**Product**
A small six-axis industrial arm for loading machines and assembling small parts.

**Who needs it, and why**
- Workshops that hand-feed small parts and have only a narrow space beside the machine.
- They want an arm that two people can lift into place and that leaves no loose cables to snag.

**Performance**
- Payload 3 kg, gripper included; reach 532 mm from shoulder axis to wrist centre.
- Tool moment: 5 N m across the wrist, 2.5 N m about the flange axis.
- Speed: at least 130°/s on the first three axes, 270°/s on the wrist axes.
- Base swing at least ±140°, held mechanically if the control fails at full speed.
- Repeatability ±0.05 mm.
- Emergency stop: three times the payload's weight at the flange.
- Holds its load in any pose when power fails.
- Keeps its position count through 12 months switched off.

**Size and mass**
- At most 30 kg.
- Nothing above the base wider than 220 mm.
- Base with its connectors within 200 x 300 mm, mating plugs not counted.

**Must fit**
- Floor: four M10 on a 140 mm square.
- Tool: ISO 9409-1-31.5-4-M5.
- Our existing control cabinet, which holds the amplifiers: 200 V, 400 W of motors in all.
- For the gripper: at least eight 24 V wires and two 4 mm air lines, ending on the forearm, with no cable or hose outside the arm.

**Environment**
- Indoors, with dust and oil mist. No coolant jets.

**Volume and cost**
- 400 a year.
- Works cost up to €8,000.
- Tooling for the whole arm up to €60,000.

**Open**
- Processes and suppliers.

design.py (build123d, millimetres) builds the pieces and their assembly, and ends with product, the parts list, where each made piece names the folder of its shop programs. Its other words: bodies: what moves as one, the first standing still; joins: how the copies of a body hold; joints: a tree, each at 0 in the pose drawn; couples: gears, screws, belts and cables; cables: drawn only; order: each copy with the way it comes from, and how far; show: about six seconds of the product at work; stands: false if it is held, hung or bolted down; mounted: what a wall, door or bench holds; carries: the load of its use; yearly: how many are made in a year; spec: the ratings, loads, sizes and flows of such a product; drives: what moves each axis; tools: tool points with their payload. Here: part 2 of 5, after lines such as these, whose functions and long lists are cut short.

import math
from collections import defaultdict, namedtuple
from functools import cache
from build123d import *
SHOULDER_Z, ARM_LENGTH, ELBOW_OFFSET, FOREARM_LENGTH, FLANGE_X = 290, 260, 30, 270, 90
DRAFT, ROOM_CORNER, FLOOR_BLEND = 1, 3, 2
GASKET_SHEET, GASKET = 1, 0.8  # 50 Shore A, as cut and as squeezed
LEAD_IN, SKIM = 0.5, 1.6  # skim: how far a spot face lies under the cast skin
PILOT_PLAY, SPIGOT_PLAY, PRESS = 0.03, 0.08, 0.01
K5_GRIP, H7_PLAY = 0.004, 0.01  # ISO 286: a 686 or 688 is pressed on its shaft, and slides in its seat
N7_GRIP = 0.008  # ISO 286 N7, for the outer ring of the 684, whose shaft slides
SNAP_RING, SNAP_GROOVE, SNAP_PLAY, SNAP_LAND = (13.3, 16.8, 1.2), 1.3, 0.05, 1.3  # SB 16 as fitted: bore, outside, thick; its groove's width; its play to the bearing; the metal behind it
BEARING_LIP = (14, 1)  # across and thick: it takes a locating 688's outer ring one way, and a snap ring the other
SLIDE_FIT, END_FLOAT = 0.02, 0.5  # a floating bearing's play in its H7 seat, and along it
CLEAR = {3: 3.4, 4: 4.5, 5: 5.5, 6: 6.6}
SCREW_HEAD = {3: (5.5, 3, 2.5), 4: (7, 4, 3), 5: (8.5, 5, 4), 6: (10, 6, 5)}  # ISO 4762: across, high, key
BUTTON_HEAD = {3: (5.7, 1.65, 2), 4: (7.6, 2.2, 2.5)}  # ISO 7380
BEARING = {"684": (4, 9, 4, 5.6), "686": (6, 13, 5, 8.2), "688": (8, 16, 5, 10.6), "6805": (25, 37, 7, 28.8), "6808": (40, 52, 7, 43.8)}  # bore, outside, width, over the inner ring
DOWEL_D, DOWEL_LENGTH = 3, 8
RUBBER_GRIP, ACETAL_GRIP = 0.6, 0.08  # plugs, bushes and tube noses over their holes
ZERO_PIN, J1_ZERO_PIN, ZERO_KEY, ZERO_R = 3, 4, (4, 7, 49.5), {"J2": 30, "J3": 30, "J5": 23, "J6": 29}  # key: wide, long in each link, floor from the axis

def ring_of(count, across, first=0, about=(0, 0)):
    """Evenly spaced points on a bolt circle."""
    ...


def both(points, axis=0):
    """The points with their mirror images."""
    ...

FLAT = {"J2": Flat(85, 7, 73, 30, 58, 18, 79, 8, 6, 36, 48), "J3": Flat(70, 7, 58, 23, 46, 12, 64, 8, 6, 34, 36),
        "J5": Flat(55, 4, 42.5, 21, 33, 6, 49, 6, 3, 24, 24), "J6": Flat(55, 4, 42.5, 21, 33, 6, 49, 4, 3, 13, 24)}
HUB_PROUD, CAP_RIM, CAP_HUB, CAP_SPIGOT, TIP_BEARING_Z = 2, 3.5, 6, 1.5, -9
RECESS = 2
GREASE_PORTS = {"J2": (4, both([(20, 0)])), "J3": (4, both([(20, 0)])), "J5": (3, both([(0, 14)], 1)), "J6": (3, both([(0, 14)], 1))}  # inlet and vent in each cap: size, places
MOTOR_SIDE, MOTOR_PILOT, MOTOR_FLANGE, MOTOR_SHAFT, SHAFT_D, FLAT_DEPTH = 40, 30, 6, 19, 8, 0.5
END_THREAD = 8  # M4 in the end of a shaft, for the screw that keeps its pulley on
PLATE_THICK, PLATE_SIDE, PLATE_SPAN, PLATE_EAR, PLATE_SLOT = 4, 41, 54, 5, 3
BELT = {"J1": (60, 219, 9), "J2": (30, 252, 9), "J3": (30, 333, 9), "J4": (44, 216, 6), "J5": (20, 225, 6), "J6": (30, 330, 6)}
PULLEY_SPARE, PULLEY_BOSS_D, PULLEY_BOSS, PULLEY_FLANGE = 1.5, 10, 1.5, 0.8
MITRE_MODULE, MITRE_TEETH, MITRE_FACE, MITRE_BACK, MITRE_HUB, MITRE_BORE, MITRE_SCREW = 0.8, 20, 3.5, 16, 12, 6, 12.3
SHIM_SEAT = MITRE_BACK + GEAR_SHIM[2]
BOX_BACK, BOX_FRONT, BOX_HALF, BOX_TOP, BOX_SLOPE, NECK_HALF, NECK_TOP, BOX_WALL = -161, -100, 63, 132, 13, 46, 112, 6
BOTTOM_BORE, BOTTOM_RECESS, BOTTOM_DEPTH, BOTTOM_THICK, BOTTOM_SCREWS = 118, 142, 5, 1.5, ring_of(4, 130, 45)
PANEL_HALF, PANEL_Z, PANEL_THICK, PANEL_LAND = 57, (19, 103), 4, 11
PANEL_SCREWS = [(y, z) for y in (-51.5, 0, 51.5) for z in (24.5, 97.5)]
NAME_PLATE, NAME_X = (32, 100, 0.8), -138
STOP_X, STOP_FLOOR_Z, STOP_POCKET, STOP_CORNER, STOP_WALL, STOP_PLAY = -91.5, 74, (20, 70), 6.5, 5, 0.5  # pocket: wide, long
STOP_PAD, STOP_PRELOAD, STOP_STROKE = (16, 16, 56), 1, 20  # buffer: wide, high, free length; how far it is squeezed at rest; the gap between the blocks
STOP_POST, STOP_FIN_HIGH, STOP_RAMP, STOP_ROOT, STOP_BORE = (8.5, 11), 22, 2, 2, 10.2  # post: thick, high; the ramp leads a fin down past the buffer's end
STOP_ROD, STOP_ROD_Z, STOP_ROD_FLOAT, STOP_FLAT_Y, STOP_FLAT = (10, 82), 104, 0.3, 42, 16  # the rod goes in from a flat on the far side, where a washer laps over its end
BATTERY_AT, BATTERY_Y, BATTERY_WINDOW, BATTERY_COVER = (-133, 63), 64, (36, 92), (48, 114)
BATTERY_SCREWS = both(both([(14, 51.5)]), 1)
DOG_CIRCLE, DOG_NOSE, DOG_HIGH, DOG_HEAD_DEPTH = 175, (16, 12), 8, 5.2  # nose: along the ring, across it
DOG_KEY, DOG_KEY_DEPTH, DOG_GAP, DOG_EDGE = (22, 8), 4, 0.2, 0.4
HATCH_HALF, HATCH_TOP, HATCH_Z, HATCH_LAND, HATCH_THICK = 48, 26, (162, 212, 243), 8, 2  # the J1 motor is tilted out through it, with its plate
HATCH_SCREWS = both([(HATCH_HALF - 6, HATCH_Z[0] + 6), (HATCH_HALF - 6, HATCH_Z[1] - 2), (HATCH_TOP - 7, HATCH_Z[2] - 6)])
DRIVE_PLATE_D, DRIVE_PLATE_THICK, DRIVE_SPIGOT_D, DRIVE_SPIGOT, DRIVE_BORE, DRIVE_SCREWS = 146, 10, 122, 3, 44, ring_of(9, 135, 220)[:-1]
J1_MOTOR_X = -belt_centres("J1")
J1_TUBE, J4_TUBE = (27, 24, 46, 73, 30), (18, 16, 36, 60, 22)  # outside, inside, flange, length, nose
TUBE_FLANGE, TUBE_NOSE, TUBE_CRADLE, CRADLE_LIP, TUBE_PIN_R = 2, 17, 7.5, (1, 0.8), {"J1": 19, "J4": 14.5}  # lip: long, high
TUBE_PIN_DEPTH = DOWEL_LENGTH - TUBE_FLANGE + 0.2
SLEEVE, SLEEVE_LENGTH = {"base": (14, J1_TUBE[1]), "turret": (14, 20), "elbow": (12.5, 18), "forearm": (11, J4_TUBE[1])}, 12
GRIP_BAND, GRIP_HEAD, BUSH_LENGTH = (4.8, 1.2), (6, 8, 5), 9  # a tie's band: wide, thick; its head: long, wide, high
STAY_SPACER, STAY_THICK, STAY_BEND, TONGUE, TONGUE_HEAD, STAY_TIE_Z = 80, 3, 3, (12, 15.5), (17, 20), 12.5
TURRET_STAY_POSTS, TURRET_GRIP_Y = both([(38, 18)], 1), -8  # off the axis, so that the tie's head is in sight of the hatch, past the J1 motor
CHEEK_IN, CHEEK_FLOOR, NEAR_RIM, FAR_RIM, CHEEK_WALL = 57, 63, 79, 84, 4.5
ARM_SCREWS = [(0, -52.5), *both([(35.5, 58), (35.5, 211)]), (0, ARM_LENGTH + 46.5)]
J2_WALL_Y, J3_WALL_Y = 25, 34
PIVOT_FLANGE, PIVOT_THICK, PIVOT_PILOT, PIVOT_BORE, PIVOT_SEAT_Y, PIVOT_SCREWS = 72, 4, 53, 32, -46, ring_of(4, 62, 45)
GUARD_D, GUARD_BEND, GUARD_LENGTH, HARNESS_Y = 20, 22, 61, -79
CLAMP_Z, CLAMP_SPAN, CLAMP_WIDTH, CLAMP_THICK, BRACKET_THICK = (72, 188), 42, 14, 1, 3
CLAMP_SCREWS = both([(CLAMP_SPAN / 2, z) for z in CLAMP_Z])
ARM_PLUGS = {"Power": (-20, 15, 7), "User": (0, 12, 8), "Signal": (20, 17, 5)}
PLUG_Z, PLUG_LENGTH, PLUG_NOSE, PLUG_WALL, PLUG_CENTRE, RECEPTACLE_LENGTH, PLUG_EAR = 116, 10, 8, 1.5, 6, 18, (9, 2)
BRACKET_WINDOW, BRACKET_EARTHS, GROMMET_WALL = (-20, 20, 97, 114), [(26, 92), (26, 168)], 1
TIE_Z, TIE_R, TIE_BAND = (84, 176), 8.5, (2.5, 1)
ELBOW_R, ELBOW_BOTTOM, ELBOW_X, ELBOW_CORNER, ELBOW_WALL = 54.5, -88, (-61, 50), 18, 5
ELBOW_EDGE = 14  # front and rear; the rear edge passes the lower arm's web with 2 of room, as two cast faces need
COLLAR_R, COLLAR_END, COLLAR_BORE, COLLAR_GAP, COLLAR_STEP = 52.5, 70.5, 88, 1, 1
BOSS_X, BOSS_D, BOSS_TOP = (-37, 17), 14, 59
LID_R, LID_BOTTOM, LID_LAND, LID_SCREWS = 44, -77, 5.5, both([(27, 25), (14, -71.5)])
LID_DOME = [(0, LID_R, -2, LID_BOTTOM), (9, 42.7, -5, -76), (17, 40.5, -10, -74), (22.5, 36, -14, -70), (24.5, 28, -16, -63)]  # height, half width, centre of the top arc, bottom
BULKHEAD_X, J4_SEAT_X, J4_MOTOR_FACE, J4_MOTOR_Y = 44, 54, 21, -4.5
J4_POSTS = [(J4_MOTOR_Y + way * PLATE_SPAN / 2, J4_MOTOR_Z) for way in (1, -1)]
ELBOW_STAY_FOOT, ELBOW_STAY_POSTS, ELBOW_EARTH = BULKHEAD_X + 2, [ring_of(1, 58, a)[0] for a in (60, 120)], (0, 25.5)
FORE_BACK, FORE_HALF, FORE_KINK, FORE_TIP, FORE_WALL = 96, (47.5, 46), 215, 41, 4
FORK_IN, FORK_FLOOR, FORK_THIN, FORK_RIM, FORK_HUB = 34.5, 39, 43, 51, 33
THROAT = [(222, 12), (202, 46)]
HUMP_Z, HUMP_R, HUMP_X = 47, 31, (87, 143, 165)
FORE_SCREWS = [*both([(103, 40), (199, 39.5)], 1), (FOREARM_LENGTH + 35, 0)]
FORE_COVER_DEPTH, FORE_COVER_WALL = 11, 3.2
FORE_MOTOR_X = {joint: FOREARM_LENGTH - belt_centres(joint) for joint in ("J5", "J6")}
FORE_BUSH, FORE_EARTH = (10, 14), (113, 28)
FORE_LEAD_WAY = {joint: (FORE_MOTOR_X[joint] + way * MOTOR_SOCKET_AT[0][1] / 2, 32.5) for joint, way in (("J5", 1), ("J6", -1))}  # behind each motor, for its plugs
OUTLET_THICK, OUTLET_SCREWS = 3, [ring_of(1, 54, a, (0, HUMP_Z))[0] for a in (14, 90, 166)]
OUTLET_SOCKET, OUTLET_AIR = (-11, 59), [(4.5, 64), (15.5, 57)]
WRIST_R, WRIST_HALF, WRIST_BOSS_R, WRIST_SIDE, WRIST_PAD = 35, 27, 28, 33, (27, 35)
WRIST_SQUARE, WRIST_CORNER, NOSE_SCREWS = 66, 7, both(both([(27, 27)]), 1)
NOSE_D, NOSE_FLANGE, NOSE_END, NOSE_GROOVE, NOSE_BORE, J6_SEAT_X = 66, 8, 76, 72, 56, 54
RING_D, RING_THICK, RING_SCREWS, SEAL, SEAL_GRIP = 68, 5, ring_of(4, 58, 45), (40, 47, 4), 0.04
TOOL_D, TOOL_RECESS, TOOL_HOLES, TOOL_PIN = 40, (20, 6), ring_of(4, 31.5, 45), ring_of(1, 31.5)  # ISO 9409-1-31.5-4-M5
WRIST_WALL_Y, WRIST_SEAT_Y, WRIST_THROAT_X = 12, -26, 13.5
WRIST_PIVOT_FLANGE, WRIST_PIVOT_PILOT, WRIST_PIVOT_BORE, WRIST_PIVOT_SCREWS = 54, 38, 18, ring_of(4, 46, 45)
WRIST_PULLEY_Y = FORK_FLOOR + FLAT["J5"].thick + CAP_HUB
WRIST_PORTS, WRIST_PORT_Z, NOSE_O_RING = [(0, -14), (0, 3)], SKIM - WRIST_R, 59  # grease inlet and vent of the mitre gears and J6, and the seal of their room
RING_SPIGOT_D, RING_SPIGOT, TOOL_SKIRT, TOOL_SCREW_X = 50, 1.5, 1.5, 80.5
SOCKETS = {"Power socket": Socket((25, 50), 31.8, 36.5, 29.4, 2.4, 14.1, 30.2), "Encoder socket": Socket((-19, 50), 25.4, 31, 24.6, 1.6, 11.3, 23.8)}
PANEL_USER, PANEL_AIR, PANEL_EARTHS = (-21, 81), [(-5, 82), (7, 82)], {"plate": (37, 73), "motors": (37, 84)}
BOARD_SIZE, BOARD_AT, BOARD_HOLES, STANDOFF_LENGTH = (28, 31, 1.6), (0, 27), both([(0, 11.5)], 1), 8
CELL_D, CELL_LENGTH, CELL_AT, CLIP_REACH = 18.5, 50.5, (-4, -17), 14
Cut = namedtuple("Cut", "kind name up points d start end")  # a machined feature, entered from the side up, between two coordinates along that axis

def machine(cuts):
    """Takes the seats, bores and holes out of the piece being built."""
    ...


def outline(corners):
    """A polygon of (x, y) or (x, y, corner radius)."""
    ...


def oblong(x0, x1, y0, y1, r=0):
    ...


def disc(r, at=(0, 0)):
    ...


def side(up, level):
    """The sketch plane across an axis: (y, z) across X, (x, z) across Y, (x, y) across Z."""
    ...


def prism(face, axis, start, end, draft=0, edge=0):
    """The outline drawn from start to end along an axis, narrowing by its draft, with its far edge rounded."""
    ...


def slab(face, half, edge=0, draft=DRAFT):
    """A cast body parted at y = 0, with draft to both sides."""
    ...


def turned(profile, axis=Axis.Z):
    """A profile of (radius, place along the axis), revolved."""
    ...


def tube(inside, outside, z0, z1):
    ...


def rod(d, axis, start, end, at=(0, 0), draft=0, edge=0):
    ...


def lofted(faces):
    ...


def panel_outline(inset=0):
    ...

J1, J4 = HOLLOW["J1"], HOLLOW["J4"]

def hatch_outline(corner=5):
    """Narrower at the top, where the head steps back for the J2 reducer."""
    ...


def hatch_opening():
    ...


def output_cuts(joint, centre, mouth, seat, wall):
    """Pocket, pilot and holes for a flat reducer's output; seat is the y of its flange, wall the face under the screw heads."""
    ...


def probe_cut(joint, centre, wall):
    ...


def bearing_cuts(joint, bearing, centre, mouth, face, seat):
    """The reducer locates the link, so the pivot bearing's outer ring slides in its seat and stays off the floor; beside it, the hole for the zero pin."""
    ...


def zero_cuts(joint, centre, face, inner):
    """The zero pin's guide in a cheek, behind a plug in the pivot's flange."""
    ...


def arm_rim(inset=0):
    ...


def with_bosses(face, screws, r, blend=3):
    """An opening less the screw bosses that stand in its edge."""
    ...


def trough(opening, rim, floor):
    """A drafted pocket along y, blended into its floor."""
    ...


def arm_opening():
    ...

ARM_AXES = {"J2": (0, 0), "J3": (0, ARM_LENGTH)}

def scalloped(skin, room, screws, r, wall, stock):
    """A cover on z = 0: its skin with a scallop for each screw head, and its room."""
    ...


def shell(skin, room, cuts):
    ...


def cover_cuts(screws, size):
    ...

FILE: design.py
def arch(r, bottom, corner, centre=0, draft=0):
    """A half round on two sides and a bottom."""
    lean = math.radians(draft)
    start, foot = (r * math.cos(lean), centre - r * math.sin(lean)), r / math.cos(lean) - (centre - bottom) * math.tan(lean)
    with BuildSketch() as sketch:
        with BuildLine():
            ThreePointArc(start, (0, centre + r), (-start[0], start[1]))
            Polyline((-start[0], start[1]), (-foot, bottom), (foot, bottom), start)
        make_face()
        fillet(sketch.vertices().group_by(Axis.Y)[0], corner)
    return sketch.face()


def elbow_form(inset, back, front, back_edge, front_edge):
    with BuildPart() as part:
        add(prism(arch(ELBOW_R - inset, ELBOW_BOTTOM + inset, ELBOW_CORNER - inset, draft=DRAFT), "X", back, front + 5))
        split(bisect_by=Plane((front, 0, 0), z_dir=(-1, 0, math.tan(math.radians(DRAFT)))))
        fillet(part.faces().sort_by(Axis.X)[-1].edges(), front_edge)
        fillet(part.faces().sort_by(Axis.X)[0].edges(), back_edge)
    return part.solid()


@cache
def elbow_skin(stock=0):
    with BuildPart() as part:
        add(elbow_form(0, ELBOW_X[0] - 2, ELBOW_X[1], ELBOW_EDGE, ELBOW_EDGE))
        add(rod(2 * COLLAR_R, "X", 30, COLLAR_END + stock))
        add(rod(2 * (COLLAR_R + COLLAR_STEP), "X", 30, ELBOW_X[1] + 1.5))
        add([rod(BOSS_D + 0.5, "Z", ELBOW_R - 5, BOSS_TOP + stock, (x, 0), 2) for x in BOSS_X])
        fillet([e for e in part.edges() if e.geom_type == GeomType.BSPLINE and e.center().Z > ELBOW_R - 1 and any(abs(e.center().X - x) < BOSS_D / 2 + 1 for x in BOSS_X)], 2)
        if not stock:
            split(bisect_by=side("X", ELBOW_X[0]))
    return part.solid()


def lid_outline(inset=0):
    return arch(LID_R - inset, LID_BOTTOM + inset, 14 - inset / 2, LID_DOME[0][2] * (not inset))


def lid_opening():
    return with_bosses(lid_outline(LID_LAND), LID_SCREWS, 5.5)


J3_CENTRE = (0, -ELBOW_OFFSET)


@cache
def elbow_room(stock=0):
    with BuildPart() as part:
        add(elbow_form(ELBOW_WALL, ELBOW_X[0] + 8, BULKHEAD_X, 4, 9))
        add(rod(70, "Y", ELBOW_R, J3_WALL_Y - SKIM, J3_CENTRE, edge=3), mode=Mode.SUBTRACT)
        add(rod(68, "Y", -ELBOW_R, PIVOT_SEAT_Y + 3, J3_CENTRE), mode=Mode.SUBTRACT)
        add([rod(11, "X", ELBOW_X[1], J4_MOTOR_FACE + PLATE_THICK - stock, at) for at in J4_POSTS], mode=Mode.SUBTRACT)
        add([rod(BOSS_D, "Z", ELBOW_R, ELBOW_R - 10, (x, 0)) for x in BOSS_X], mode=Mode.SUBTRACT)
        add(prism(lid_opening(), "X", ELBOW_X[0] - 8, ELBOW_X[0] + 12))
        add(rod(44, "Y", -ELBOW_R - 1, -40, J3_CENTRE))
        add(rod(38, "X", BULKHEAD_X - 2, COLLAR_END))
        add(rod(COLLAR_BORE, "X", COLLAR_END + 5, J4_SEAT_X + RECESS, edge=3))
    return part.solid()


def elbow_pocket():
    return rod(FLAT["J3"].body - 3, "Y", ELBOW_R + 1, CHEEK_FLOOR - FLAT["J3"].drop + 3.5, J3_CENTRE)


J4_RING_SCREWS, J4_PIN = ring_of(J4.ring_screws, J4.ring_circle, 30), ring_of(1, J4.ring_circle)
ELBOW_CUTS = [
    probe_cut("J3", J3_CENTRE, J3_WALL_Y),
    *bearing_cuts("J3", "6808", J3_CENTRE, -ELBOW_R, SKIM + 1 - ELBOW_R, PIVOT_SEAT_Y),
    *output_cuts("J3", J3_CENTRE, ELBOW_R, CHEEK_FLOOR, J3_WALL_Y),
    Cut("seat", "J4 reducer pilot", "+X", [(0, 0)], J4.ring, J4_SEAT_X + RECESS, J4_SEAT_X),
    Cut("bore", "pulley way", "+X", [(0, 0)], 43, J4_SEAT_X, BULKHEAD_X - 1),
    Cut("drill", "J4 reducer screws", "+X", J4_RING_SCREWS, CLEAR[4], J4_SEAT_X, BULKHEAD_X),
    Cut("pin", "J4 dowel", "+X", J4_PIN, DOWEL_D, J4_SEAT_X, J4_SEAT_X - 4),
    Cut("spot", "J4 screw heads", "-X", J4_RING_SCREWS, 9, BULKHEAD_X - 1, BULKHEAD_X + 2),
    Cut("spot", "stay's spacers", "-X", ELBOW_STAY_POSTS, 9, BULKHEAD_X - 1, ELBOW_STAY_FOOT),
    Cut("tap through", "stay's spacers", "+X", ELBOW_STAY_POSTS, 4, J4_SEAT_X, ELBOW_STAY_FOOT - 0.5),
    Cut("tap", "motor plate", "-X", J4_POSTS, 4, J4_MOTOR_FACE + PLATE_THICK, J4_MOTOR_FACE + PLATE_THICK + 9),
    Cut("tap through", "rear cover", "-X", LID_SCREWS, 4, ELBOW_X[0], ELBOW_X[0] + 8.5),
    Cut("tap", "user bosses", "+Z", [(x, 0) for x in BOSS_X], 6, BOSS_TOP, BOSS_TOP - 9),
]


def zero_notch(edge, way):
    """For J4's zero key: from a collar's edge back along it, on the far side."""
    wide, long, floor = ZERO_KEY
    with BuildSketch() as sketch:
        SlotCenterPoint((edge, 0), (edge + way * (long - wide / 2), 0), wide)
    return prism(sketch.face(), "Y", floor, COLLAR_R + 1)


def make_elbow_housing():
    with BuildPart() as part:
        add(elbow_skin())
        add([elbow_room(), elbow_pocket(), zero_notch(COLLAR_END, -1)], mode=Mode.SUBTRACT)
        machine(ELBOW_CUTS)
    return part.part


@cache
def elbow_cover_form(stock=0):
    skin = lofted([side("Z", h) * arch(r, bottom, 14, centre) for h, r, centre, bottom in LID_DOME])
    room = lofted([side("Z", h * 0.97 - 3) * arch(r - 3.7, bottom + 3.7, 11, centre) for h, r, centre, bottom in LID_DOME])
    return scalloped(skin, room, {(y, z): (y, z) if z > 0 else (0, z) for y, z in LID_SCREWS}, 6, 3.5, stock)


ELBOW_COVER_CUTS = cover_cuts(LID_SCREWS, 4)


def make_elbow_cover():
    return shell(*elbow_cover_form(), ELBOW_COVER_CUTS)


def fore_outline(inset=0, tip=FORE_TIP, corner=6):
    """Nearly parallel from the root to the kink, then tangent to the round tip."""
    r, kink = tip - inset, Vector(FORE_KINK - FOREARM_LENGTH, FORE_HALF[1] - inset)
    turn = math.atan2(kink.Y, kink.X) - math.acos(r / kink.length)
    x, z = FOREARM_LENGTH + r * math.cos(turn), r * math.sin(turn)
    back, root = FORE_BACK + inset, FORE_HALF[0] - inset
    with BuildSketch() as sketch:
        with BuildLine():
            ThreePointArc((x, -z), (FOREARM_LENGTH + r, 0), (x, z))
            Polyline((x, z), (FORE_KINK, kink.Y), (back, root), (back, -root), (FORE_KINK, -kink.Y), (x, -z))
        make_face()
        fillet(sketch.vertices().filter_by_position(Axis.X, FORE_KINK - 1, FORE_KINK + 1), 50)
        fillet(sketch.vertices().group_by(Axis.X)[0], corner)
    return sketch.face()


def fore_opening():
    return with_bosses(fore_outline(FORE_WALL, FORK_HUB, 3.5), FORE_SCREWS[:4], 5)


def hump(inset, end):
    tail, full, _ = HUMP_X
    r = HUMP_R - inset
    with BuildPart() as part:
        with BuildSketch(Plane.XZ):
            with BuildLine():
                Spline((tail + 2 * inset, HUMP_Z), (tail + 22 + inset, HUMP_Z + 0.7 * r), (full, HUMP_Z + r), tangents=((0.3, 1), (1, 0)))
                Polyline((full, HUMP_Z + r), (end, HUMP_Z + r), (end, HUMP_Z), (tail + 2 * inset, HUMP_Z))
            make_face()
        revolve(axis=Axis((0, 0, HUMP_Z), (1, 0, 0)))
    return part.solid()


@cache
def forearm_skin(stock=0):
    with BuildPart() as part:
        add(slab(fore_outline(-FORK_RIM * math.tan(math.radians(DRAFT))), FORK_RIM + stock))
        add(rod(2 * COLLAR_R - 2, "X", COLLAR_END + COLLAR_GAP - stock, FORE_BACK + 3))
        add(hump(0, HUMP_X[2] + 2) & prism(oblong(60, 200, HUMP_Z - 7, 100), "Y", -40, 40))
        if not stock:
            add(prism(oblong(HUMP_X[2], HUMP_X[2] + 5, HUMP_Z + 2, 100), "Y", -40, 40), mode=Mode.SUBTRACT)
            add([prism(oblong(FORE_BACK - 2, 120, -20, 20), "Y", way * FORK_RIM, way * 60) for way in (1, -1)], mode=Mode.SUBTRACT)
    return part.solid()


def throat_outline(inset=0):
    (x0, z0), (x1, z1) = THROAT
    far = (x1 - (x0 - x1) * 0.5 - inset, z1 + (z1 - z0) * 0.5)
    return outline([(x0 - inset, -z0, 10), (far[0], -far[1]), (330, -far[1]), (330, far[1]), far, (x0 - inset, z0, 10)])


@cache
def forearm_gap():
    """The fork: narrow at the hubs, wider round the thin tips."""
    with BuildPart() as tips:
        add(prism(oblong(FORE_KINK + 12, 330, -63, 63), "Y", -FORK_THIN, FORK_THIN))
        add(prism(fore_outline(-0.3, FORK_HUB), "Y", -50, 50), mode=Mode.SUBTRACT)
    with BuildPart() as part:
        add(prism(throat_outline(), "Y", -FORK_IN, FORK_IN))
        add(tips.part)
    return part.solid()


FORE_WINDOW = (106, 210, -22, 22)
FORE_SEAT_X = J4_SEAT_X + J4.length


@cache
def forearm_room():
    with BuildPart() as part:
        add(slab(fore_outline(FORE_WALL - 0.5, corner=4), FORK_IN - 2, ROOM_CORNER, draft=0))
        add(prism(throat_outline(FORE_WALL + 1), "Y", -50, 50), mode=Mode.SUBTRACT)
        add(hump(5, HUMP_X[2] - 7) & prism(oblong(FORE_BACK + 5, 200, HUMP_Z - 8, 100), "Y", -40, 40))
        add(prism(outlet_outline(7.5), "X", HUMP_X[2] - 9, HUMP_X[2] + 6))
        add(prism(oblong(*FORE_WINDOW, 3), "Y", -FORK_FLOOR - 4, FORK_FLOOR + 4))
    return part.solid()


def outlet_outline(inset=0):
    with BuildSketch() as sketch:
        add(disc(HUMP_R - inset, (0, HUMP_Z)))
        add(oblong(-40, 40, HUMP_Z + 2.5 + inset / 5, 100), mode=Mode.INTERSECT)
        fillet(sketch.vertices(), 2)
    return sketch.face()


def forearm_skirt():
    return rod(COLLAR_BORE, "X", COLLAR_END - 5, FORE_SEAT_X - RECESS, edge=3)


@cache
def forearm_troughs():
    return [trough(fore_opening(), way * (FORK_RIM + 3), way * (FORK_FLOOR + SKIM)) for way in (1, -1)]


J5_CENTRE = (FOREARM_LENGTH, 0)
J4_FLANGE_SCREWS = ring_of(J4.screws, J4.circle, 22.5)
FORE_PLATE_SCREWS = {joint: both([(x, PLATE_SPAN / 2)], 1) for joint, x in FORE_MOTOR_X.items()}

FOREARM_CUTS = [
    Cut("seat", "J4 reducer pilot", "-X", [(0, 0)], J4.flange, FORE_SEAT_X - RECESS, FORE_SEAT_X),
    Cut("bore", "cable tube flange", "-X", [(0, 0)], J4_TUBE[2] + 0.4, FORE_SEAT_X, FORE_SEAT_X + TUBE_FLANGE),
    Cut("seat", "cable tube nose", "-X", [(0, 0)], J4_TUBE[4], FORE_SEAT_X + TUBE_FLANGE, FORE_BACK + 4.5),
    Cut("pin", "cable tube dowel", "-X", [(0, -TUBE_PIN_R["J4"])], DOWEL_D, FORE_SEAT_X + TUBE_FLANGE, FORE_SEAT_X + TUBE_FLANGE + TUBE_PIN_DEPTH),
    Cut("tap", "J4 reducer", "-X", J4_FLANGE_SCREWS, 3, FORE_SEAT_X, FORE_SEAT_X + 7),
    Cut("bore", "J5 flange face", "+Y", [J5_CENTRE], FLAT["J5"].flange + 1.5, FORK_FLOOR + 4, FORK_FLOOR),
    Cut("seat", "J5 reducer pilot", "+Y", [J5_CENTRE], FLAT["J5"].body, FORK_FLOOR, FORK_IN - 0.5),
    Cut("tap through", "J5 reducer", "+Y", ring_of(6, FLAT["J5"].circle, 30, J5_CENTRE), 3, FORK_FLOOR, FORK_IN - 0.5),
    Cut("bore", "pivot face", "-Y", [J5_CENTRE], WRIST_PIVOT_FLANGE + 2, -FORK_FLOOR - 4, -FORK_FLOOR),
    Cut("seat", "pivot pilot", "-Y", [J5_CENTRE], WRIST_PIVOT_PILOT, -FORK_FLOOR, -FORK_IN + 0.5),
    Cut("tap through", "pivot", "-Y", [(x + FOREARM_LENGTH, z) for x, z in WRIST_PIVOT_SCREWS], 3, -FORK_FLOOR, -FORK_IN + 0.5),
    *zero_cuts("J5", J5_CENTRE, -FORK_FLOOR, -FORK_IN),
    Cut("spot", "earth lug", "+Y", [FORE_EARTH], 18, FORK_FLOOR + SKIM + 0.5, FORK_FLOOR),
    Cut("tap through", "earth lug", "+Y", [FORE_EARTH], 4, FORK_FLOOR, FORK_IN - 2.5),
    *(cut for joint, other, up, way in (("J5", "J6", "+Y", 1), ("J6", "J5", "-Y", -1)) for cut in (
        Cut("spot", other + " leads", up, [FORE_LEAD_WAY[other]], FORE_BUSH[1], way * (FORK_FLOOR + SKIM + 0.5), way * (FORK_IN - 3)),
        Cut("tap through", joint + " motor plate", up, FORE_PLATE_SCREWS[joint], 4, way * FORK_FLOOR, way * (FORK_IN - 2.5)),
        Cut("tap", "cover", up, FORE_SCREWS[:4], 3, way * FORK_RIM, way * (FORK_RIM - 7)),
        Cut("tap through", "cover tip", up, FORE_SCREWS[4:], 3, way * FORK_RIM, way * (FORK_THIN - 0.5)))),
    Cut("tap", "outlet plate", "+X", OUTLET_SCREWS, 3, HUMP_X[2], HUMP_X[2] - 7),
]


def motor_seat(joint):
    """The milled flat that a wrist motor's plate slides on."""
    return oblong(FORE_MOTOR_X[joint] - 23.5, FORE_MOTOR_X[joint] + 23.5, -33.5, 33.5, 6)


def make_forearm():
    with BuildPart() as part:
        add(forearm_skin())
        add([forearm_gap(), forearm_skirt(), *forearm_troughs(), zero_notch(COLLAR_END + COLLAR_GAP, 1)], mode=Mode.SUBTRACT)
        add(forearm_room(), mode=Mode.SUBTRACT)
        add([prism(motor_seat(joint), "Y", way * FORK_FLOOR, way * (FORK_FLOOR + 4)) for joint, way in (("J5", 1), ("J6", -1))], mode=Mode.SUBTRACT)
        machine(FOREARM_CUTS)
    return part.part


@cache
def forearm_cover_form(stock=0):
    skin = prism(fore_outline(corner=9), "Z", 0, FORE_COVER_DEPTH, 8, 6.5)
    room = prism(fore_outline(FORE_COVER_WALL - 0.3, corner=6), "Z", -3, FORE_COVER_DEPTH - FORE_COVER_WALL, 8, 3.5)
    return scalloped(skin, room, {(x, z): (1, 0) if not z else (-1 if x < 150 else 0, math.copysign(1, z)) for x, z in FORE_SCREWS}, 5.2, 3.3, stock)


FOREARM_COVER_CUTS = cover_cuts(FORE_SCREWS, 3)


def make_forearm_cover():
    return shell(*forearm_cover_form(), FOREARM_COVER_CUTS)


def wrist_square():
    return oblong(-WRIST_SQUARE / 2, WRIST_SQUARE / 2, -WRIST_SQUARE / 2, WRIST_SQUARE / 2, WRIST_CORNER)


@cache
def wrist_skin(stock=0):
    lean = math.radians(6)
    x, z, front = WRIST_R * math.sin(lean), WRIST_R * math.cos(lean), WRIST_PAD[0] + 2
    with BuildSketch() as barrel:
        with BuildLine():
            ThreePointArc((x, z), (-WRIST_R, 0), (x, -z))
            Polyline((x, -z), (front, -z + (front - x) * math.tan(lean)), (front, z - (front - x) * math.tan(lean)), (x, z))
        make_face()
    with BuildPart() as part:
        add(slab(barrel.face(), WRIST_HALF))
        add([rod(2 * WRIST_BOSS_R, "Y", way * (WRIST_HALF - 1), way * (WRIST_SIDE + stock), draft=2 * DRAFT) for way in (1, -1)])
        add(prism(wrist_square(), "X", WRIST_PAD[0], WRIST_PAD[1] + 2 * stock))
        if not stock:
            add(turned([(0, WRIST_PAD[1]), ((NOSE_BORE - SPIGOT_PLAY) / 2, WRIST_PAD[1]), ((NOSE_BORE - SPIGOT_PLAY) / 2, WRIST_PAD[1] + RECESS), (0, WRIST_PAD[1] + RECESS)], Axis.X))
    return part.solid()


@cache
def wrist_room():
    with BuildPart() as part:
        add(prism(disc(WRIST_R - 7), "Y", WRIST_SEAT_Y + 4, WRIST_WALL_Y - SKIM))
        fillet(part.edges().filter_by(GeomType.CIRCLE), 4)
        add(prism(oblong(-18, WRIST_WALL_Y + 1.5, -18, 18, 11), "X", WRIST_THROAT_X, WRIST_PAD[1] + 6))
        add(rod(29, "Y", -WRIST_SIDE - 3, -15))
    return part.solid()


def wrist_pocket():
    return rod(FLAT["J5"].body - 3, "Y", WRIST_SIDE + 3, FORK_FLOOR - FLAT["J5"].drop + 3.5, draft=2)


WRIST_CUTS = [
    *bearing_cuts("J5", "6805", (0, 0), -WRIST_SIDE, -WRIST_SIDE, WRIST_SEAT_Y)[1:],
    *output_cuts("J5", (0, 0), WRIST_SIDE, FORK_FLOOR, WRIST_WALL_Y),
    Cut("seat", "cross shaft bearing", "-Y", [(0, 0)], BEARING["684"][1] - N7_GRIP, WRIST_WALL_Y, WRIST_WALL_Y + BEARING["684"][2]),
    Cut("ream", "behind the bearing", "+Y", [(0, 0)], 7, FORK_FLOOR - FLAT["J5"].drop, WRIST_WALL_Y),
    Cut("tap", "nose", "+X", NOSE_SCREWS, 4, WRIST_PAD[1], WRIST_PAD[0] - 1.5),
    Cut("spot", "grease plugs", "-Z", WRIST_PORTS, 9, -WRIST_R - 0.5, WRIST_PORT_Z),
    Cut("tap through", "grease ports", "-Z", WRIST_PORTS, 4, WRIST_PORT_Z, 7.5 - WRIST_R),
]


def make_wrist_body():
    with BuildPart() as part:
        add(wrist_skin())
        add([wrist_room(), wrist_pocket()], mode=Mode.SUBTRACT)
        machine(WRIST_CUTS)
    return part.part


# ================================================================ turned pieces, each about its own z
def stepped(steps, z0, inside=False, edge=LEAD_IN):
    """One side of a turned profile from (across, up to z) steps, each outside corner chamfered."""
    points, way = [], 1 if inside else -1
    for k, (d, z1) in enumerate(steps):
        r = d / 2
        for z, along, neighbour in ((z0, 1, k - 1), (z1, -1, k + 1)):
            drop = way * (steps[neighbour][0] / 2 - r) if 0 <= neighbour < len(steps) else 9
            c = min(edge, abs(drop) / 2, (z1 - z0) / 3)
            if abs(drop) < 0.05:
                points.append((r, z + along * 0.25))
            elif drop > 0 and r:
                points += [(r + way * c, z), (r, z + along * c)][::along]
            else:
                points.append((r, z))
        z0 = z1
    return points


Turning = namedtuple("Turning", "outside inside")  # both profiles run toward +z


def turning(z0, outside, inside=None, edge=LEAD_IN):
    return Turning(stepped(outside, z0, edge=edge), stepped(inside or [(0, outside[-1][1])], z0, True, edge))


def spun(shape):
    return turned(shape.outside + shape.inside[::-1])


def mill_flat(d, z0, z1):
    """The flat for a set screw or a D bore, facing +x."""
    add(prism(oblong(d / 2 - FLAT_DEPTH, d, -d, d), "Z", z0, z1), mode=Mode.SUBTRACT)


DRIVE_TOP = DRIVE_PLATE_THICK + DRIVE_SPIGOT
DRIVE_PLATE = turning(0, [(DRIVE_PLATE_D, DRIVE_PLATE_THICK), (DRIVE_SPIGOT_D - PILOT_PLAY, DRIVE_TOP)], [(J1.flange, RECESS), (DRIVE_BORE, DRIVE_TOP)])
J1_FLANGE_SCREWS, SPACERS = ring_of(J1.screws, J1.circle), both([(J1_MOTOR_X, PLATE_SPAN / 2)], 1)
DRIVE_PLATE_CUTS = [Cut("drill", "turret screws", "+Z", DRIVE_SCREWS, CLEAR[5], DRIVE_PLATE_THICK, -0.5),
                    Cut("tap through", "reducer", "+Z", J1_FLANGE_SCREWS, J1.size, DRIVE_TOP, RECESS - 0.5),
                    Cut("tap", "spacers", "+Z", SPACERS + TURRET_STAY_POSTS, 4, DRIVE_TOP, DRIVE_TOP - 7.2)]


def make_drive_plate():
    with BuildPart() as part:
        add(spun(DRIVE_PLATE))
        machine(DRIVE_PLATE_CUTS)
    return part.part


# Each tube's nose is pressed through its link, a dowel keeps it from turning, and the reducer's face lies over its flange. The nose ends in a half-round cradle, grooved for the harness' tie.
TUBES = {"J1": J1_TUBE, "J4": J4_TUBE}
CABLE_TUBE = {joint: turning(-TUBE_NOSE, [(nose - 2 * LEAD_IN, TUBE_CRADLE - TUBE_NOSE), (nose + ACETAL_GRIP, 0), (flange, TUBE_FLANGE), (outside, length)], [(inside, length)], 0.25)
              for joint, (outside, inside, flange, length, nose) in TUBES.items()}
CRADLE_GROOVE = (CRADLE_LIP[0] - TUBE_NOSE, CRADLE_LIP[0] - TUBE_NOSE + GRIP_BAND[0] + 0.2)


def cradle_d(joint):
    """Across the tie's groove."""
    return TUBES[joint][4] - 2 * (LEAD_IN + CRADLE_LIP[1])


def tube_cuts(joint):
    return [Cut("drill", "dowel", "-Z", [(TUBE_PIN_R[joint], 0)], DOWEL_D + 0.2, 0, TUBE_FLANGE + 0.5)]


def harness_tube(joint):
    nose = TUBES[joint][4]
    with BuildPart() as part:
        add(spun(CABLE_TUBE[joint]))
        add(tube(cradle_d(joint), nose + 1, *CRADLE_GROOVE), mode=Mode.SUBTRACT)
        add(prism(oblong(-nose, 0, -nose, nose), "Z", -TUBE_NOSE, TUBE_CRADLE - TUBE_NOSE), mode=Mode.SUBTRACT)
        machine(tube_cuts(joint))
    return part.part


def make_j1_cable_tube():
    return harness_tube("J1")


def make_j4_cable_tube():
    return harness_tube("J4")


PIVOT_END = CHEEK_FLOOR + PIVOT_SEAT_Y
PIVOT = turning(-PIVOT_THICK, [(PIVOT_FLANGE, 0), (PIVOT_PILOT - PILOT_PLAY, CHEEK_FLOOR - CHEEK_IN), (BEARING["6808"][3] - 0.3, PIVOT_END - BEARING["6808"][2]), (BEARING["6808"][0] + PRESS, PIVOT_END)], [(PIVOT_BORE, PIVOT_END)])
PIVOT_CUTS = [Cut("drill", "flange screws", "-Z", PIVOT_SCREWS, CLEAR[4], -PIVOT_THICK, 0.5), Cut("tap through", "zero plug", "-Z", [(ZERO_R["J2"], 0)], 4, -PIVOT_THICK, 0.5)]


def make_hollow_pivot():
    with BuildPart() as part:
        add(spun(PIVOT))
        machine(PIVOT_CUTS)
    return part.part


def snap_grooves(starts):
    add([rod(SNAP_RING[1], "Z", z, z + SNAP_GROOVE) for z in starts], mode=Mode.SUBTRACT)


SEAT_688 = BEARING["688"][1] + H7_PLAY
WRIST_PIVOT_END, WRIST_PIVOT_BACK, BEARING_HUB = FORK_FLOOR + WRIST_SEAT_Y, FORK_FLOOR - WRIST_PULLEY_Y, 22
WRIST_PIVOT_GROOVE = WRIST_PIVOT_BACK + BEARING["688"][2] - SNAP_PLAY
WRIST_PIVOT = turning(WRIST_PIVOT_BACK - BEARING_LIP[1],
                      [(BEARING_HUB, -CAP_RIM), (WRIST_PIVOT_FLANGE, 0), (WRIST_PIVOT_PILOT - PILOT_PLAY, FORK_FLOOR - FORK_IN), (BEARING["6805"][3] - 0.3, WRIST_PIVOT_END - BEARING["6805"][2]), (BEARING["6805"][0] + PRESS, WRIST_PIVOT_END)],
                      [(BEARING_LIP[0], WRIST_PIVOT_BACK), (SEAT_688, WRIST_PIVOT_GROOVE + SNAP_GROOVE + 2 * SNAP_LAND), (WRIST_PIVOT_BORE, WRIST_PIVOT_END)], 0.4)
WRIST_PIVOT_CUTS = [Cut("drill", "flange screws", "-Z", WRIST_PIVOT_SCREWS, CLEAR[3], -CAP_RIM, 0.5), Cut("tap through", "zero plug", "-Z", [(ZERO_R["J5"], 0)], 4, -CAP_RIM, 0.5)]


def make_wrist_pivot():
    with BuildPart() as part:
        add(spun(WRIST_PIVOT))
        snap_grooves([WRIST_PIVOT_GROOVE])
        machine(WRIST_PIVOT_CUTS)
    return part.part


J6_CAP_X, J6_CAP_HUB, WAVE_BOSS = J6_SEAT_X - FLAT["J6"].thick, 20, 1.5
J6_BEARING_X = (SHIM_SEAT, J6_CAP_X + 2 - WAVE_BOSS - BEARING["688"][2])  # the locating one behind the gear, the floating one at the wave generator


def cap_bearing_top(joint):
    return J6_CAP_X - J6_BEARING_X[0] if joint == "J6" else CAP_HUB


def cap_grooves(joint):
    """Where the snap rings' grooves begin; J6's locating bearing lies between two rings."""
    top = cap_bearing_top(joint)
    return [top - BEARING["688"][2] - SNAP_PLAY - SNAP_RING[2]] + [top + SNAP_RING[2] - SNAP_GROOVE] * (joint == "J6")


def cap_turning(joint):
    """An input cap on z = 0; the long one of J6 holds a bearing at each end of one bore."""
    unit, top = FLAT[joint], cap_bearing_top(joint)
    if joint == "J6":
        hub, bore = J6_CAP_HUB, [(SEAT_688, top + SNAP_RING[2] + SNAP_LAND)]
    else:
        hub, bore = BEARING_HUB, [(SEAT_688, top), (BEARING_LIP[0], top + BEARING_LIP[1])]
    return turning(-CAP_SPIGOT, [(unit.hub + 2 - PILOT_PLAY, 0), (unit.flange, CAP_RIM), (hub, bore[-1][1])], bore, 0.3)


def flange_screws(joint):
    return ring_of(FLAT[joint].screws, FLAT[joint].circle, 180 / FLAT[joint].screws)


def cap_cuts(joint):
    """J6's ports stay open: it shares the grease of the mitre gears."""
    size, ports = GREASE_PORTS[joint]
    return [Cut("drill", "reducer screws", "-Z", flange_screws(joint), CLEAR[3], 0, CAP_RIM + 0.5),
            Cut("drill" if joint == "J6" else "tap through", "grease ports", "-Z", ports, size, -CAP_SPIGOT, CAP_RIM + 0.5)]


def input_cap(joint):
    with BuildPart() as part:
        add(spun(cap_turning(joint)))
        snap_grooves(cap_grooves(joint))
        machine(cap_cuts(joint))
    return part.part


def make_j2_input_cap():
    return input_cap("J2")


def make_j3_input_cap():
    return input_cap("J3")


def make_j5_input_cap():
    return input_cap("J5")


def make_j6_input_cap():
    return input_cap("J6")


def pulley_width(joint):
    return BELT[joint][2] + PULLEY_SPARE


Shaft = namedtuple("Shaft", "shape flats cuts")  # flats: (across, from z, to z)
SHAFT_COLLAR, LAND_SHORT = 10, 0.5  # a D bore's land ends short of its flat's end
SHAFT_SEAT = SHAFT_D + K5_GRIP


def input_shaft_sizes(joint):
    """Tip bearing, wave generator, the collar that it is pressed against, cap bearing and pulley, with z as on the reducer."""
    unit, (tip, _, width, _) = FLAT[joint], BEARING["686"]
    collar, boss = unit.thick - 2, unit.thick + CAP_HUB
    end = boss + PULLEY_BOSS + pulley_width(joint) - 0.3
    shape = turning(TIP_BEARING_Z, [(tip + K5_GRIP, TIP_BEARING_Z + width), (SHAFT_SEAT, collar), (SHAFT_COLLAR, boss - BEARING["688"][2]), (SHAFT_SEAT, boss), (SHAFT_D - 0.02, end)], edge=0.3)
    end_screw = [Cut("tap", "end screw", "+Z", [(0, 0)], 4, end, end - END_THREAD)] * (joint in ARM_AXES)
    return Shaft(shape, [(SHAFT_D, TIP_BEARING_Z + width - 1, collar - 0.3), (SHAFT_D, boss + 2, end + 1)], end_screw)


J6_WAVE_Z = -4  # the back of its hub, in the cup
J6_SHAFT_X = (5.5, J6_SEAT_X - J6_WAVE_Z)
CROSS_Y = (WRIST_WALL_Y + BEARING["684"][2], WRIST_PULLEY_Y + PULLEY_BOSS + pulley_width("J6"))
SHAFTS = {
    "arm": input_shaft_sizes("J2"),
    "J5": input_shaft_sizes("J5"),
    # The gear's shim bears on the locating bearing's inner ring, which stands 0.2 past its seat.
    "J6": Shaft(turning(J6_SHAFT_X[0], [(MITRE_BORE - 0.02, SHIM_SEAT + 0.2), (SHAFT_SEAT, SHIM_SEAT + BEARING["688"][2]), (SHAFT_COLLAR, J6_BEARING_X[1]), (SHAFT_SEAT, J6_SHAFT_X[1])], edge=0.3),
                [(MITRE_BORE, MITRE_SCREW - 2.5, MITRE_SCREW + 2.5), (SHAFT_D, J6_BEARING_X[1] + BEARING["688"][2] + WAVE_BOSS, J6_SHAFT_X[1] + 1)], []),
    # Its collar runs from the gear's shim to the 688, and its tip floats in the 684.
    "cross": Shaft(turning(-CROSS_Y[0], [(BEARING["684"][0] - SLIDE_FIT / 2, END_FLOAT - WRIST_WALL_Y), (MITRE_BORE - 0.02, SHIM_SEAT), (SHAFT_COLLAR, WRIST_PULLEY_Y - BEARING["688"][2]),
                                         (SHAFT_SEAT, WRIST_PULLEY_Y), (SHAFT_D - 0.02, CROSS_Y[1])], edge=0.3),
                   [(MITRE_BORE, MITRE_SCREW - 2.5, MITRE_SCREW + 2.5), (SHAFT_D, WRIST_PULLEY_Y + 2, CROSS_Y[1] + 1)], []),
}


def shaft(sizes):
    with BuildPart() as part:
        add(spun(sizes.shape))
        for flat in sizes.flats:
            mill_flat(*flat)
        if sizes.cuts:
            machine(sizes.cuts)
    return part.part


def make_arm_input_shaft():
    return shaft(SHAFTS["arm"])


def make_j5_input_shaft():
    return shaft(SHAFTS["J5"])


def make_j6_input_shaft():
    return shaft(SHAFTS["J6"])


def make_cross_shaft():
    return shaft(SHAFTS["cross"])


O_RING_CORD, O_RING_WIDTH, O_RING_DEPTH = 1.5, 2, 1.15  # and its groove
NOSE_LENGTH, NOSE_SEAT, NOSE_GROOVE_SIZE = NOSE_END - WRIST_PAD[1], J6_SEAT_X - WRIST_PAD[1], (0.8, 0.5)
NOSE = turning(0, [(90, NOSE_FLANGE), (NOSE_D, NOSE_LENGTH)], [(NOSE_BORE, NOSE_SEAT), (FLAT["J6"].body, NOSE_LENGTH - RING_SPIGOT - 0.5), (RING_SPIGOT_D, NOSE_LENGTH)])
NOSE_CUTS = [Cut("drill", "wrist screws", "-Z", NOSE_SCREWS, CLEAR[4], 0, NOSE_FLANGE + 0.5),
             Cut("tap", "reducer", "-Z", flange_screws("J6"), 3, NOSE_SEAT, NOSE_SEAT + 7),
             Cut("tap", "nose ring", "+Z", RING_SCREWS, 3, NOSE_LENGTH, NOSE_LENGTH - 8)]


def make_nose():
    groove = NOSE_GROOVE - WRIST_PAD[1]
    with BuildPart() as part:
        add(spun(NOSE))
        extrude(wrist_square() + disc(NOSE_D / 2), NOSE_LENGTH, dir=(0, 0, 1), mode=Mode.INTERSECT)
        add(tube(NOSE_D - 2 * NOSE_GROOVE_SIZE[1], NOSE_D + 2, groove, groove + NOSE_GROOVE_SIZE[0]), mode=Mode.SUBTRACT)
        add(tube(NOSE_O_RING, NOSE_O_RING + 2 * O_RING_WIDTH, 0, O_RING_DEPTH), mode=Mode.SUBTRACT)
        machine(NOSE_CUTS)
    return part.part


NOSE_RING = turning(-RING_SPIGOT, [(RING_SPIGOT_D - PILOT_PLAY, 0), (RING_D, RING_THICK)], [(SEAL[1], SEAL[2]), (TOOL_D + 1, RING_THICK)], 0.4)
RING_SEAT = RING_THICK - 3.2
NOSE_RING_CUTS = [Cut("spot", "screw heads", "+Z", RING_SCREWS, 6, RING_THICK, RING_SEAT), Cut("drill", "screws", "+Z", RING_SCREWS, CLEAR[3], RING_SEAT, -0.5),
                  Cut("ream", "zero pin", "+Z", [(ZERO_R["J6"], 0)], ZERO_PIN, RING_THICK, -0.5)]


def make_nose_ring():
    with BuildPart() as part:
        add(spun(NOSE_RING))
        machine(NOSE_RING_CUTS)
    return part.part


J6_FACE_X = J6_SEAT_X + FLAT["J6"].drop
TOOL_LENGTH, TOOL_SCREW_SEAT = FLANGE_X - J6_FACE_X, TOOL_SCREW_X - J6_FACE_X
TOOL_FLANGE = turning(-TOOL_SKIRT, [(TOOL_D - 0.02, TOOL_LENGTH)], [(FLAT["J6"].hub, 0), (5, TOOL_LENGTH - TOOL_RECESS[1]), (TOOL_RECESS[0], TOOL_LENGTH)])
TOOL_SCREWS = ring_of(FLAT["J6"].out_screws, FLAT["J6"].out_circle, 45)
TOOL_FLANGE_CUTS = [Cut("tap", "tool", "+Z", TOOL_HOLES, 5, TOOL_LENGTH, TOOL_LENGTH - 8),
                    Cut("pin", "tool pin", "+Z", TOOL_PIN, 5, TOOL_LENGTH, TOOL_LENGTH - 7),
                    Cut("spot", "screw heads", "+Z", TOOL_SCREWS, 6, TOOL_LENGTH - TOOL_RECESS[1], TOOL_SCREW_SEAT),
                    Cut("drill", "output screws", "+Z", TOOL_SCREWS, CLEAR[3], TOOL_SCREW_SEAT, -0.5),
                    Cut("pin", "output dowel", "-Z", ring_of(1, FLAT["J6"].pin_circle, 180), DOWEL_D, 0, 4)]


def make_tool_flange():
    with BuildPart() as part:
        add(spun(TOOL_FLANGE))
        machine(TOOL_FLANGE_CUTS)
    return part.part


DOG_SCREW_SEAT = DOG_HIGH - DOG_HEAD_DEPTH
DOG_CUTS = [Cut("spot", "screw head", "+Z", [(0, 0)], SCREW_HEAD[5][0] + 0.5, DOG_HIGH, DOG_SCREW_SEAT), Cut("drill", "screw", "+Z", [(0, 0)], CLEAR[5], DOG_SCREW_SEAT, -DOG_KEY_DEPTH - 0.5)]


def dog_outline(size, play=0):
    with BuildSketch() as sketch:
        SlotOverall(size[0] - play, size[1] - play, rotation=90)
    return sketch.face()


def dog_form():
    with BuildPart() as part:
        add(prism(dog_outline(DOG_KEY, SPIGOT_PLAY), "Z", -DOG_KEY_DEPTH, DOG_GAP))
        add(prism(dog_outline(DOG_NOSE), "Z", DOG_GAP, DOG_HIGH))
    return part.part


def make_stop_dog():
    with BuildPart() as part:
        add(dog_form())
        levels = part.edges().group_by(Axis.Z)
        chamfer(levels[0] + levels[-1], DOG_EDGE)
        machine(DOG_CUTS)
    return part.part


# A stop block lies about its rod, with y = 0 on the pocket's end.
STOP_WIDTH, STOP_LENGTH, STOP_FIN = STOP_POCKET[0] - STOP_PLAY, (STOP_POCKET[1] - STOP_STROKE) / 2, (STOP_POCKET[1] - STOP_PAD[2] + STOP_PRELOAD) / 2
STOP_BOTTOM, STOP_DECK = STOP_FLOOR_Z + STOP_PLAY - STOP_ROD_Z, NECK_TOP - STOP_ROD_Z
STOP_UNDER, STOP_TOP, STOP_FACE = STOP_BOTTOM + STOP_FIN_HIGH, STOP_DECK + STOP_POST[1], STOP_LENGTH - STOP_POST[0]
STOP_CUTS = [Cut("drill", "rod", "-Y", [(0, 0)], STOP_BORE, 0, STOP_LENGTH + 0.5)]


def centred(size, r):
    return oblong(-size[0] / 2, size[0] / 2, -size[1] / 2, size[1] / 2, r)


def stop_plan():
    half, corner = STOP_WIDTH / 2, STOP_CORNER + STOP_PLAY
    return outline([(-half, 0, corner), (half, 0, corner), (half, STOP_LENGTH, LEAD_IN), (-half, STOP_LENGTH, LEAD_IN)])


def make_stop_block():
    """The dog meets the post about 2.5 degrees past the end of J1's range. The bore is greased. After a crash the stop is inspected, and a buffer that no longer returns its blocks is renewed."""
    with BuildPart() as part:
        add(prism(stop_plan(), "Z", STOP_BOTTOM, STOP_TOP))
        dog_way = oblong(-STOP_LENGTH, STOP_FACE, STOP_DECK, 2 * STOP_TOP, STOP_ROOT)
        buffer_room = oblong(STOP_FIN, 2 * STOP_LENGTH, 2 * STOP_BOTTOM, STOP_UNDER, STOP_ROOT)
        add([prism(face, "X", -STOP_WIDTH, STOP_WIDTH) for face in (dog_way, buffer_room)], mode=Mode.SUBTRACT)
        add(prism(Pos(STOP_FIN, STOP_BOTTOM) * outline([(-STOP_RAMP, 0), (0, 0), (0, STOP_RAMP)]), "X", -STOP_WIDTH, STOP_WIDTH), mode=Mode.SUBTRACT)
        machine(STOP_CUTS)
    return part.part


# ================================================================ sheet pieces, each flat on z = 0
Blank = namedtuple("Blank", "face thick tapped")  # tapped: {size: points}, drilled and tapped after cutting


def pierced(face, holes=(), windows=()):
    """An outline with round holes, as (across, points), and windows."""
    with BuildSketch() as sketch:
        add(face)
        for d, points in holes:
            with Locations(points):
                Circle(d / 2, mode=Mode.SUBTRACT)
        for window in windows:
            add(window, mode=Mode.SUBTRACT)
    return sketch.face()


def plate(blank):
    with BuildPart() as part:
        extrude(blank.face, blank.thick, dir=(0, 0, 1))
        if blank.tapped:
            machine([Cut("tap through", "", "+Z", points, size, blank.thick, 0) for size, points in blank.tapped.items()])
    return part.part


def motor_plate_blank():
    half, ear = PLATE_SIDE / 2, PLATE_SPAN / 2 + PLATE_EAR
    with BuildSketch() as slots:
        with Locations(both([(PLATE_SPAN / 2, 0)])):
            SlotCenterToCenter(PLATE_SLOT, CLEAR[4], rotation=90)
    corners = [(half, -half, 3), (ear, -7, 4), (ear, 7, 4), (half, half, 3)]
    face = outline(corners + [(-x, -y, r) for x, y, r in corners])
    return Blank(pierced(face, [(MOTOR_PILOT + 0.3, [(0, 0)])], slots.faces()), PLATE_THICK, {4: ring_of(4, 46, 45)})


def bottom_cover_blank():
    return Blank(pierced(disc(BOTTOM_RECESS / 2 - 0.5), [(CLEAR[4], BOTTOM_SCREWS)]), BOTTOM_THICK, {})


def socket_screws(name, about=None):
    return ring_of(4, SOCKETS[name].pattern * math.sqrt(2), 45, about or SOCKETS[name].at)

def connector_plate_blank():
    face = pierced(panel_outline(), [(CLEAR[4], PANEL_SCREWS), *((socket.back + 0.8, [socket.at]) for socket in SOCKETS.values())])
    return Blank(face, PANEL_THICK, {3: [p for name in SOCKETS for p in socket_screws(name)], 4: list(PANEL_EARTHS.values()), 5: PANEL_AIR, 12: [PANEL_USER]})


BOARD_POSTS, CLIP_SCREW = [(BOARD_AT[0] + u, BOARD_AT[1] + v) for u, v in BOARD_HOLES], (CELL_AT[0] + CLIP_REACH, CELL_AT[1])


def battery_cover_blank():
    return Blank(pierced(centred(BATTERY_COVER, 5), [(CLEAR[4], BATTERY_SCREWS)]), PANEL_THICK, {3: [*BOARD_POSTS, CLIP_SCREW]})


def turret_cover_blank():
    return Blank(pierced(hatch_outline(), [(CLEAR[4], HATCH_SCREWS)]), HATCH_THICK, {})


def outlet_plate_blank():
    return Blank(pierced(outlet_outline(), [(CLEAR[3], OUTLET_SCREWS)]), OUTLET_THICK, {5: OUTLET_AIR, 12: [OUTLET_SOCKET]})


def name_plate_blank():
    return Blank(centred(NAME_PLATE, 2), NAME_PLATE[2], {})


RECEPTACLE_END = PLUG_LENGTH + RECEPTACLE_LENGTH
EAR_SCREW = RECEPTACLE_END + PLUG_EAR[0] / 2
PLUG_SCREWS = [(x, PLUG_Z + EAR_SCREW) for x, _, _ in ARM_PLUGS.values()]


def harness_bracket_blank():
    windows = [oblong(*BRACKET_WINDOW, 3), *(Pos(x, z) * centred((2.5, TIE_BAND[0] + 1.5), 0.8) for x, z in both([(TIE_R + TIE_BAND[1] / 2, z) for z in TIE_Z]))]
    return Blank(pierced(oblong(-32, 32, CLAMP_Z[0] - 7, CLAMP_Z[1] + 7, 4), [(CLEAR[4], CLAMP_SCREWS)], windows), BRACKET_THICK, {3: PLUG_SCREWS, 4: BRACKET_EARTHS})


# A stay lies about its harness, which runs along z, with its foot toward +x.
STAY_POSTS = {"turret": [(x, y - TURRET_GRIP_Y) for x, y in TURRET_STAY_POSTS], "elbow": [(z, y) for y, z in ELBOW_STAY_POSTS]}
STAY_TAPPED = {"turret": {}, "elbow": {4: [ELBOW_EARTH[::-1]]}}


def stay_root(body):
    """Where the tongue's bend leaves the foot."""
    return SLEEVE[body][1] / 2 + STAY_THICK + STAY_BEND


def stay_foot(body):
    root, half = stay_root(body), TONGUE[0] / 2
    edge = root + 0.5
    corners = {"turret": [(30, -16, 5), (44, -16, 5), (44, 32, 5), (32, 32, 5)], "elbow": [(edge, -20, 3), (31, -20, 5), (31, 20, 5), (edge, 20, 3)]}[body]
    return pierced(outline([(root, -half), (edge, -half), *corners, (edge, half), (root, half)]), [(CLEAR[4], STAY_POSTS[body])])


def stay_tongue():
    """Seen as (y, z), from the bend up; its head keeps the tie on."""
    (neck, shoulder), (head, top) = TONGUE, TONGUE_HEAD
    half = [(neck / 2, STAY_THICK + STAY_BEND, 0), (neck / 2, shoulder, 0.5), (head / 2, shoulder, 1), (head / 2, top, 2)]
    return outline(half + [(-y, z, r) for y, z, r in half[::-1]])


def bent_stay(body):
    root, face, half = stay_root(body), SLEEVE[body][1] / 2, TONGUE[0] / 2
    foot = plate(Blank(stay_foot(body), STAY_THICK, STAY_TAPPED[body]))
    with BuildPart() as part:
        add(foot)
        revolve(side("X", root) * oblong(-half, half, 0, STAY_THICK), Axis((root, 0, STAY_THICK + STAY_BEND), (0, 1, 0)), 90)
        add(prism(stay_tongue(), "X", face, face + STAY_THICK))
    return part.part


def arm_gasket_blank():
    return Blank(pierced(arm_rim(0.3), [(CLEAR[4], ARM_SCREWS)], [arm_opening()]), GASKET_SHEET, {})


def forearm_gasket_blank():
    return Blank(pierced(fore_outline(0.3, corner=8), [(CLEAR[3], FORE_SCREWS)], [fore_opening()]), GASKET_SHEET, {})


def elbow_gasket_blank():
    return Blank(pierced(lid_outline(), [(CLEAR[4], LID_SCREWS)], [lid_opening()]), GASKET_SHEET, {})


def turret_gasket_blank():
    return Blank(pierced(hatch_outline(), [(CLEAR[4], HATCH_SCREWS)], [hatch_opening()]), GASKET_SHEET, {})


def panel_gasket_blank():
    return Blank(pierced(panel_outline(), [(CLEAR[4], PANEL_SCREWS)], [panel_outline(PANEL_LAND)]), GASKET_SHEET, {})


def battery_gasket_blank():
    return Blank(pierced(battery_cover_blank().face, windows=[centred(BATTERY_WINDOW, ROOM_CORNER)]), GASKET_SHEET, {})


def bottom_gasket_blank():
    return Blank(pierced(bottom_cover_blank().face, [(BOTTOM_BORE, [(0, 0)])]), GASKET_SHEET, {})


def outlet_gasket_blank():
    return Blank(pierced(outlet_plate_blank().face, [(12.4, [OUTLET_SOCKET]), (CLEAR[5], OUTLET_AIR)]), GASKET_SHEET, {})


def make_motor_plate():
    return plate(motor_plate_blank())


def make_bottom_cover():
    return plate(bottom_cover_blank())


def make_connector_plate():
    return plate(connector_plate_blank())


def make_battery_cover():
    return plate(battery_cover_blank())


def make_turret_cover():
    return plate(turret_cover_blank())


def make_outlet_plate():
    return plate(outlet_plate_blank())


def make_name_plate():
    return plate(name_plate_blank())


def make_harness_bracket():
    return plate(harness_bracket_blank())


def make_turret_stay():
    return bent_stay("turret")


def make_elbow_stay():
    return bent_stay("elbow")


def make_arm_gasket():
    return plate(arm_gasket_blank())


def make_forearm_gasket():
    return plate(forearm_gasket_blank())


def make_elbow_gasket():
    return plate(elbow_gasket_blank())


def make_turret_gasket():
    return plate(turret_gasket_blank())


def make_panel_gasket():
    return plate(panel_gasket_blank())


def make_battery_gasket():
    return plate(battery_gasket_blank())


def make_bottom_gasket():
    return plate(bottom_gasket_blank())


def make_outlet_gasket():
    return plate(outlet_gasket_blank())


CLAMP_FOOT, CLAMP_BEND = CLAMP_SPAN / 2 + 6, 1


def make_guard_clamp():
    """A bought two-hole saddle over the guard, which lies along y; free, its feet stand 0.5 off the bracket, and it is drawn screwed down"""
    r, t = GUARD_D / 2, CLAMP_THICK
    with BuildPart() as part:
        with BuildSketch(Plane.XZ) as section:
            with BuildLine():
                Polyline((r, r), (r, 0), (CLAMP_FOOT, 0), (CLAMP_FOOT, t), (r + t, t), (r + t, r))
                ThreePointArc((r + t, r), (0, 2 * r + t), (-r - t, r))
                Polyline((-r - t, r), (-r - t, t), (-CLAMP_FOOT, t), (-CLAMP_FOOT, 0), (-r, 0), (-r, r))
                ThreePointArc((-r, r), (0, 2 * r), (r, r))
            make_face()
            for x, z, bend in ((r, 0, CLAMP_BEND + t), (r + t, t, CLAMP_BEND)):
                fillet([section.vertices().sort_by_distance((way * x, z, 0))[0] for way in (1, -1)], bend)
        extrude(amount=CLAMP_WIDTH / 2, both=True)
        machine([Cut("drill", "screws", "+Z", both([(CLAMP_SPAN / 2, 0)]), CLEAR[4], t, 0)])
    return part.part


def make_battery_board():
    return plate(Blank(pierced(centred(BOARD_SIZE, 1), [(3.2, BOARD_HOLES)]), BOARD_SIZE[2], {}))


# ================================================================ bought pieces
RUN = 0.05  # running gap inside a unit


def hexagon(key):
    return outline(ring_of(6, key / math.cos(math.pi / 6), 30))


def make_screw(size, length, button=False):
    across, high, key = (BUTTON_HEAD if button else SCREW_HEAD)[size]
    r, c = size / 2, 0.12 * size
    crown = [(across / 2, 0.15 * high), (across * 0.45, 0.45 * high), (across * 0.21, high)] if button else [(across / 2, 0.9 * high), (across * 0.45, high)]
    with BuildPart() as part:
        add(turned([(0, -length), (r - c, -length), (r, -length + c), (r, 0), (across / 2, 0), *crown, (0, high)]))
        add(prism(hexagon(key), "Z", high, 0.4 * high), mode=Mode.SUBTRACT)
    return part.part


def make_set_screw(length):
    with BuildPart() as part:
        add(turned([(0, -length), (1.15, -length), (1.5, 0.36 - length), (1.5, 0), (0, 0)]))
        add(prism(hexagon(1.5), "Z", 0, -1.5), mode=Mode.SUBTRACT)
    return part.part
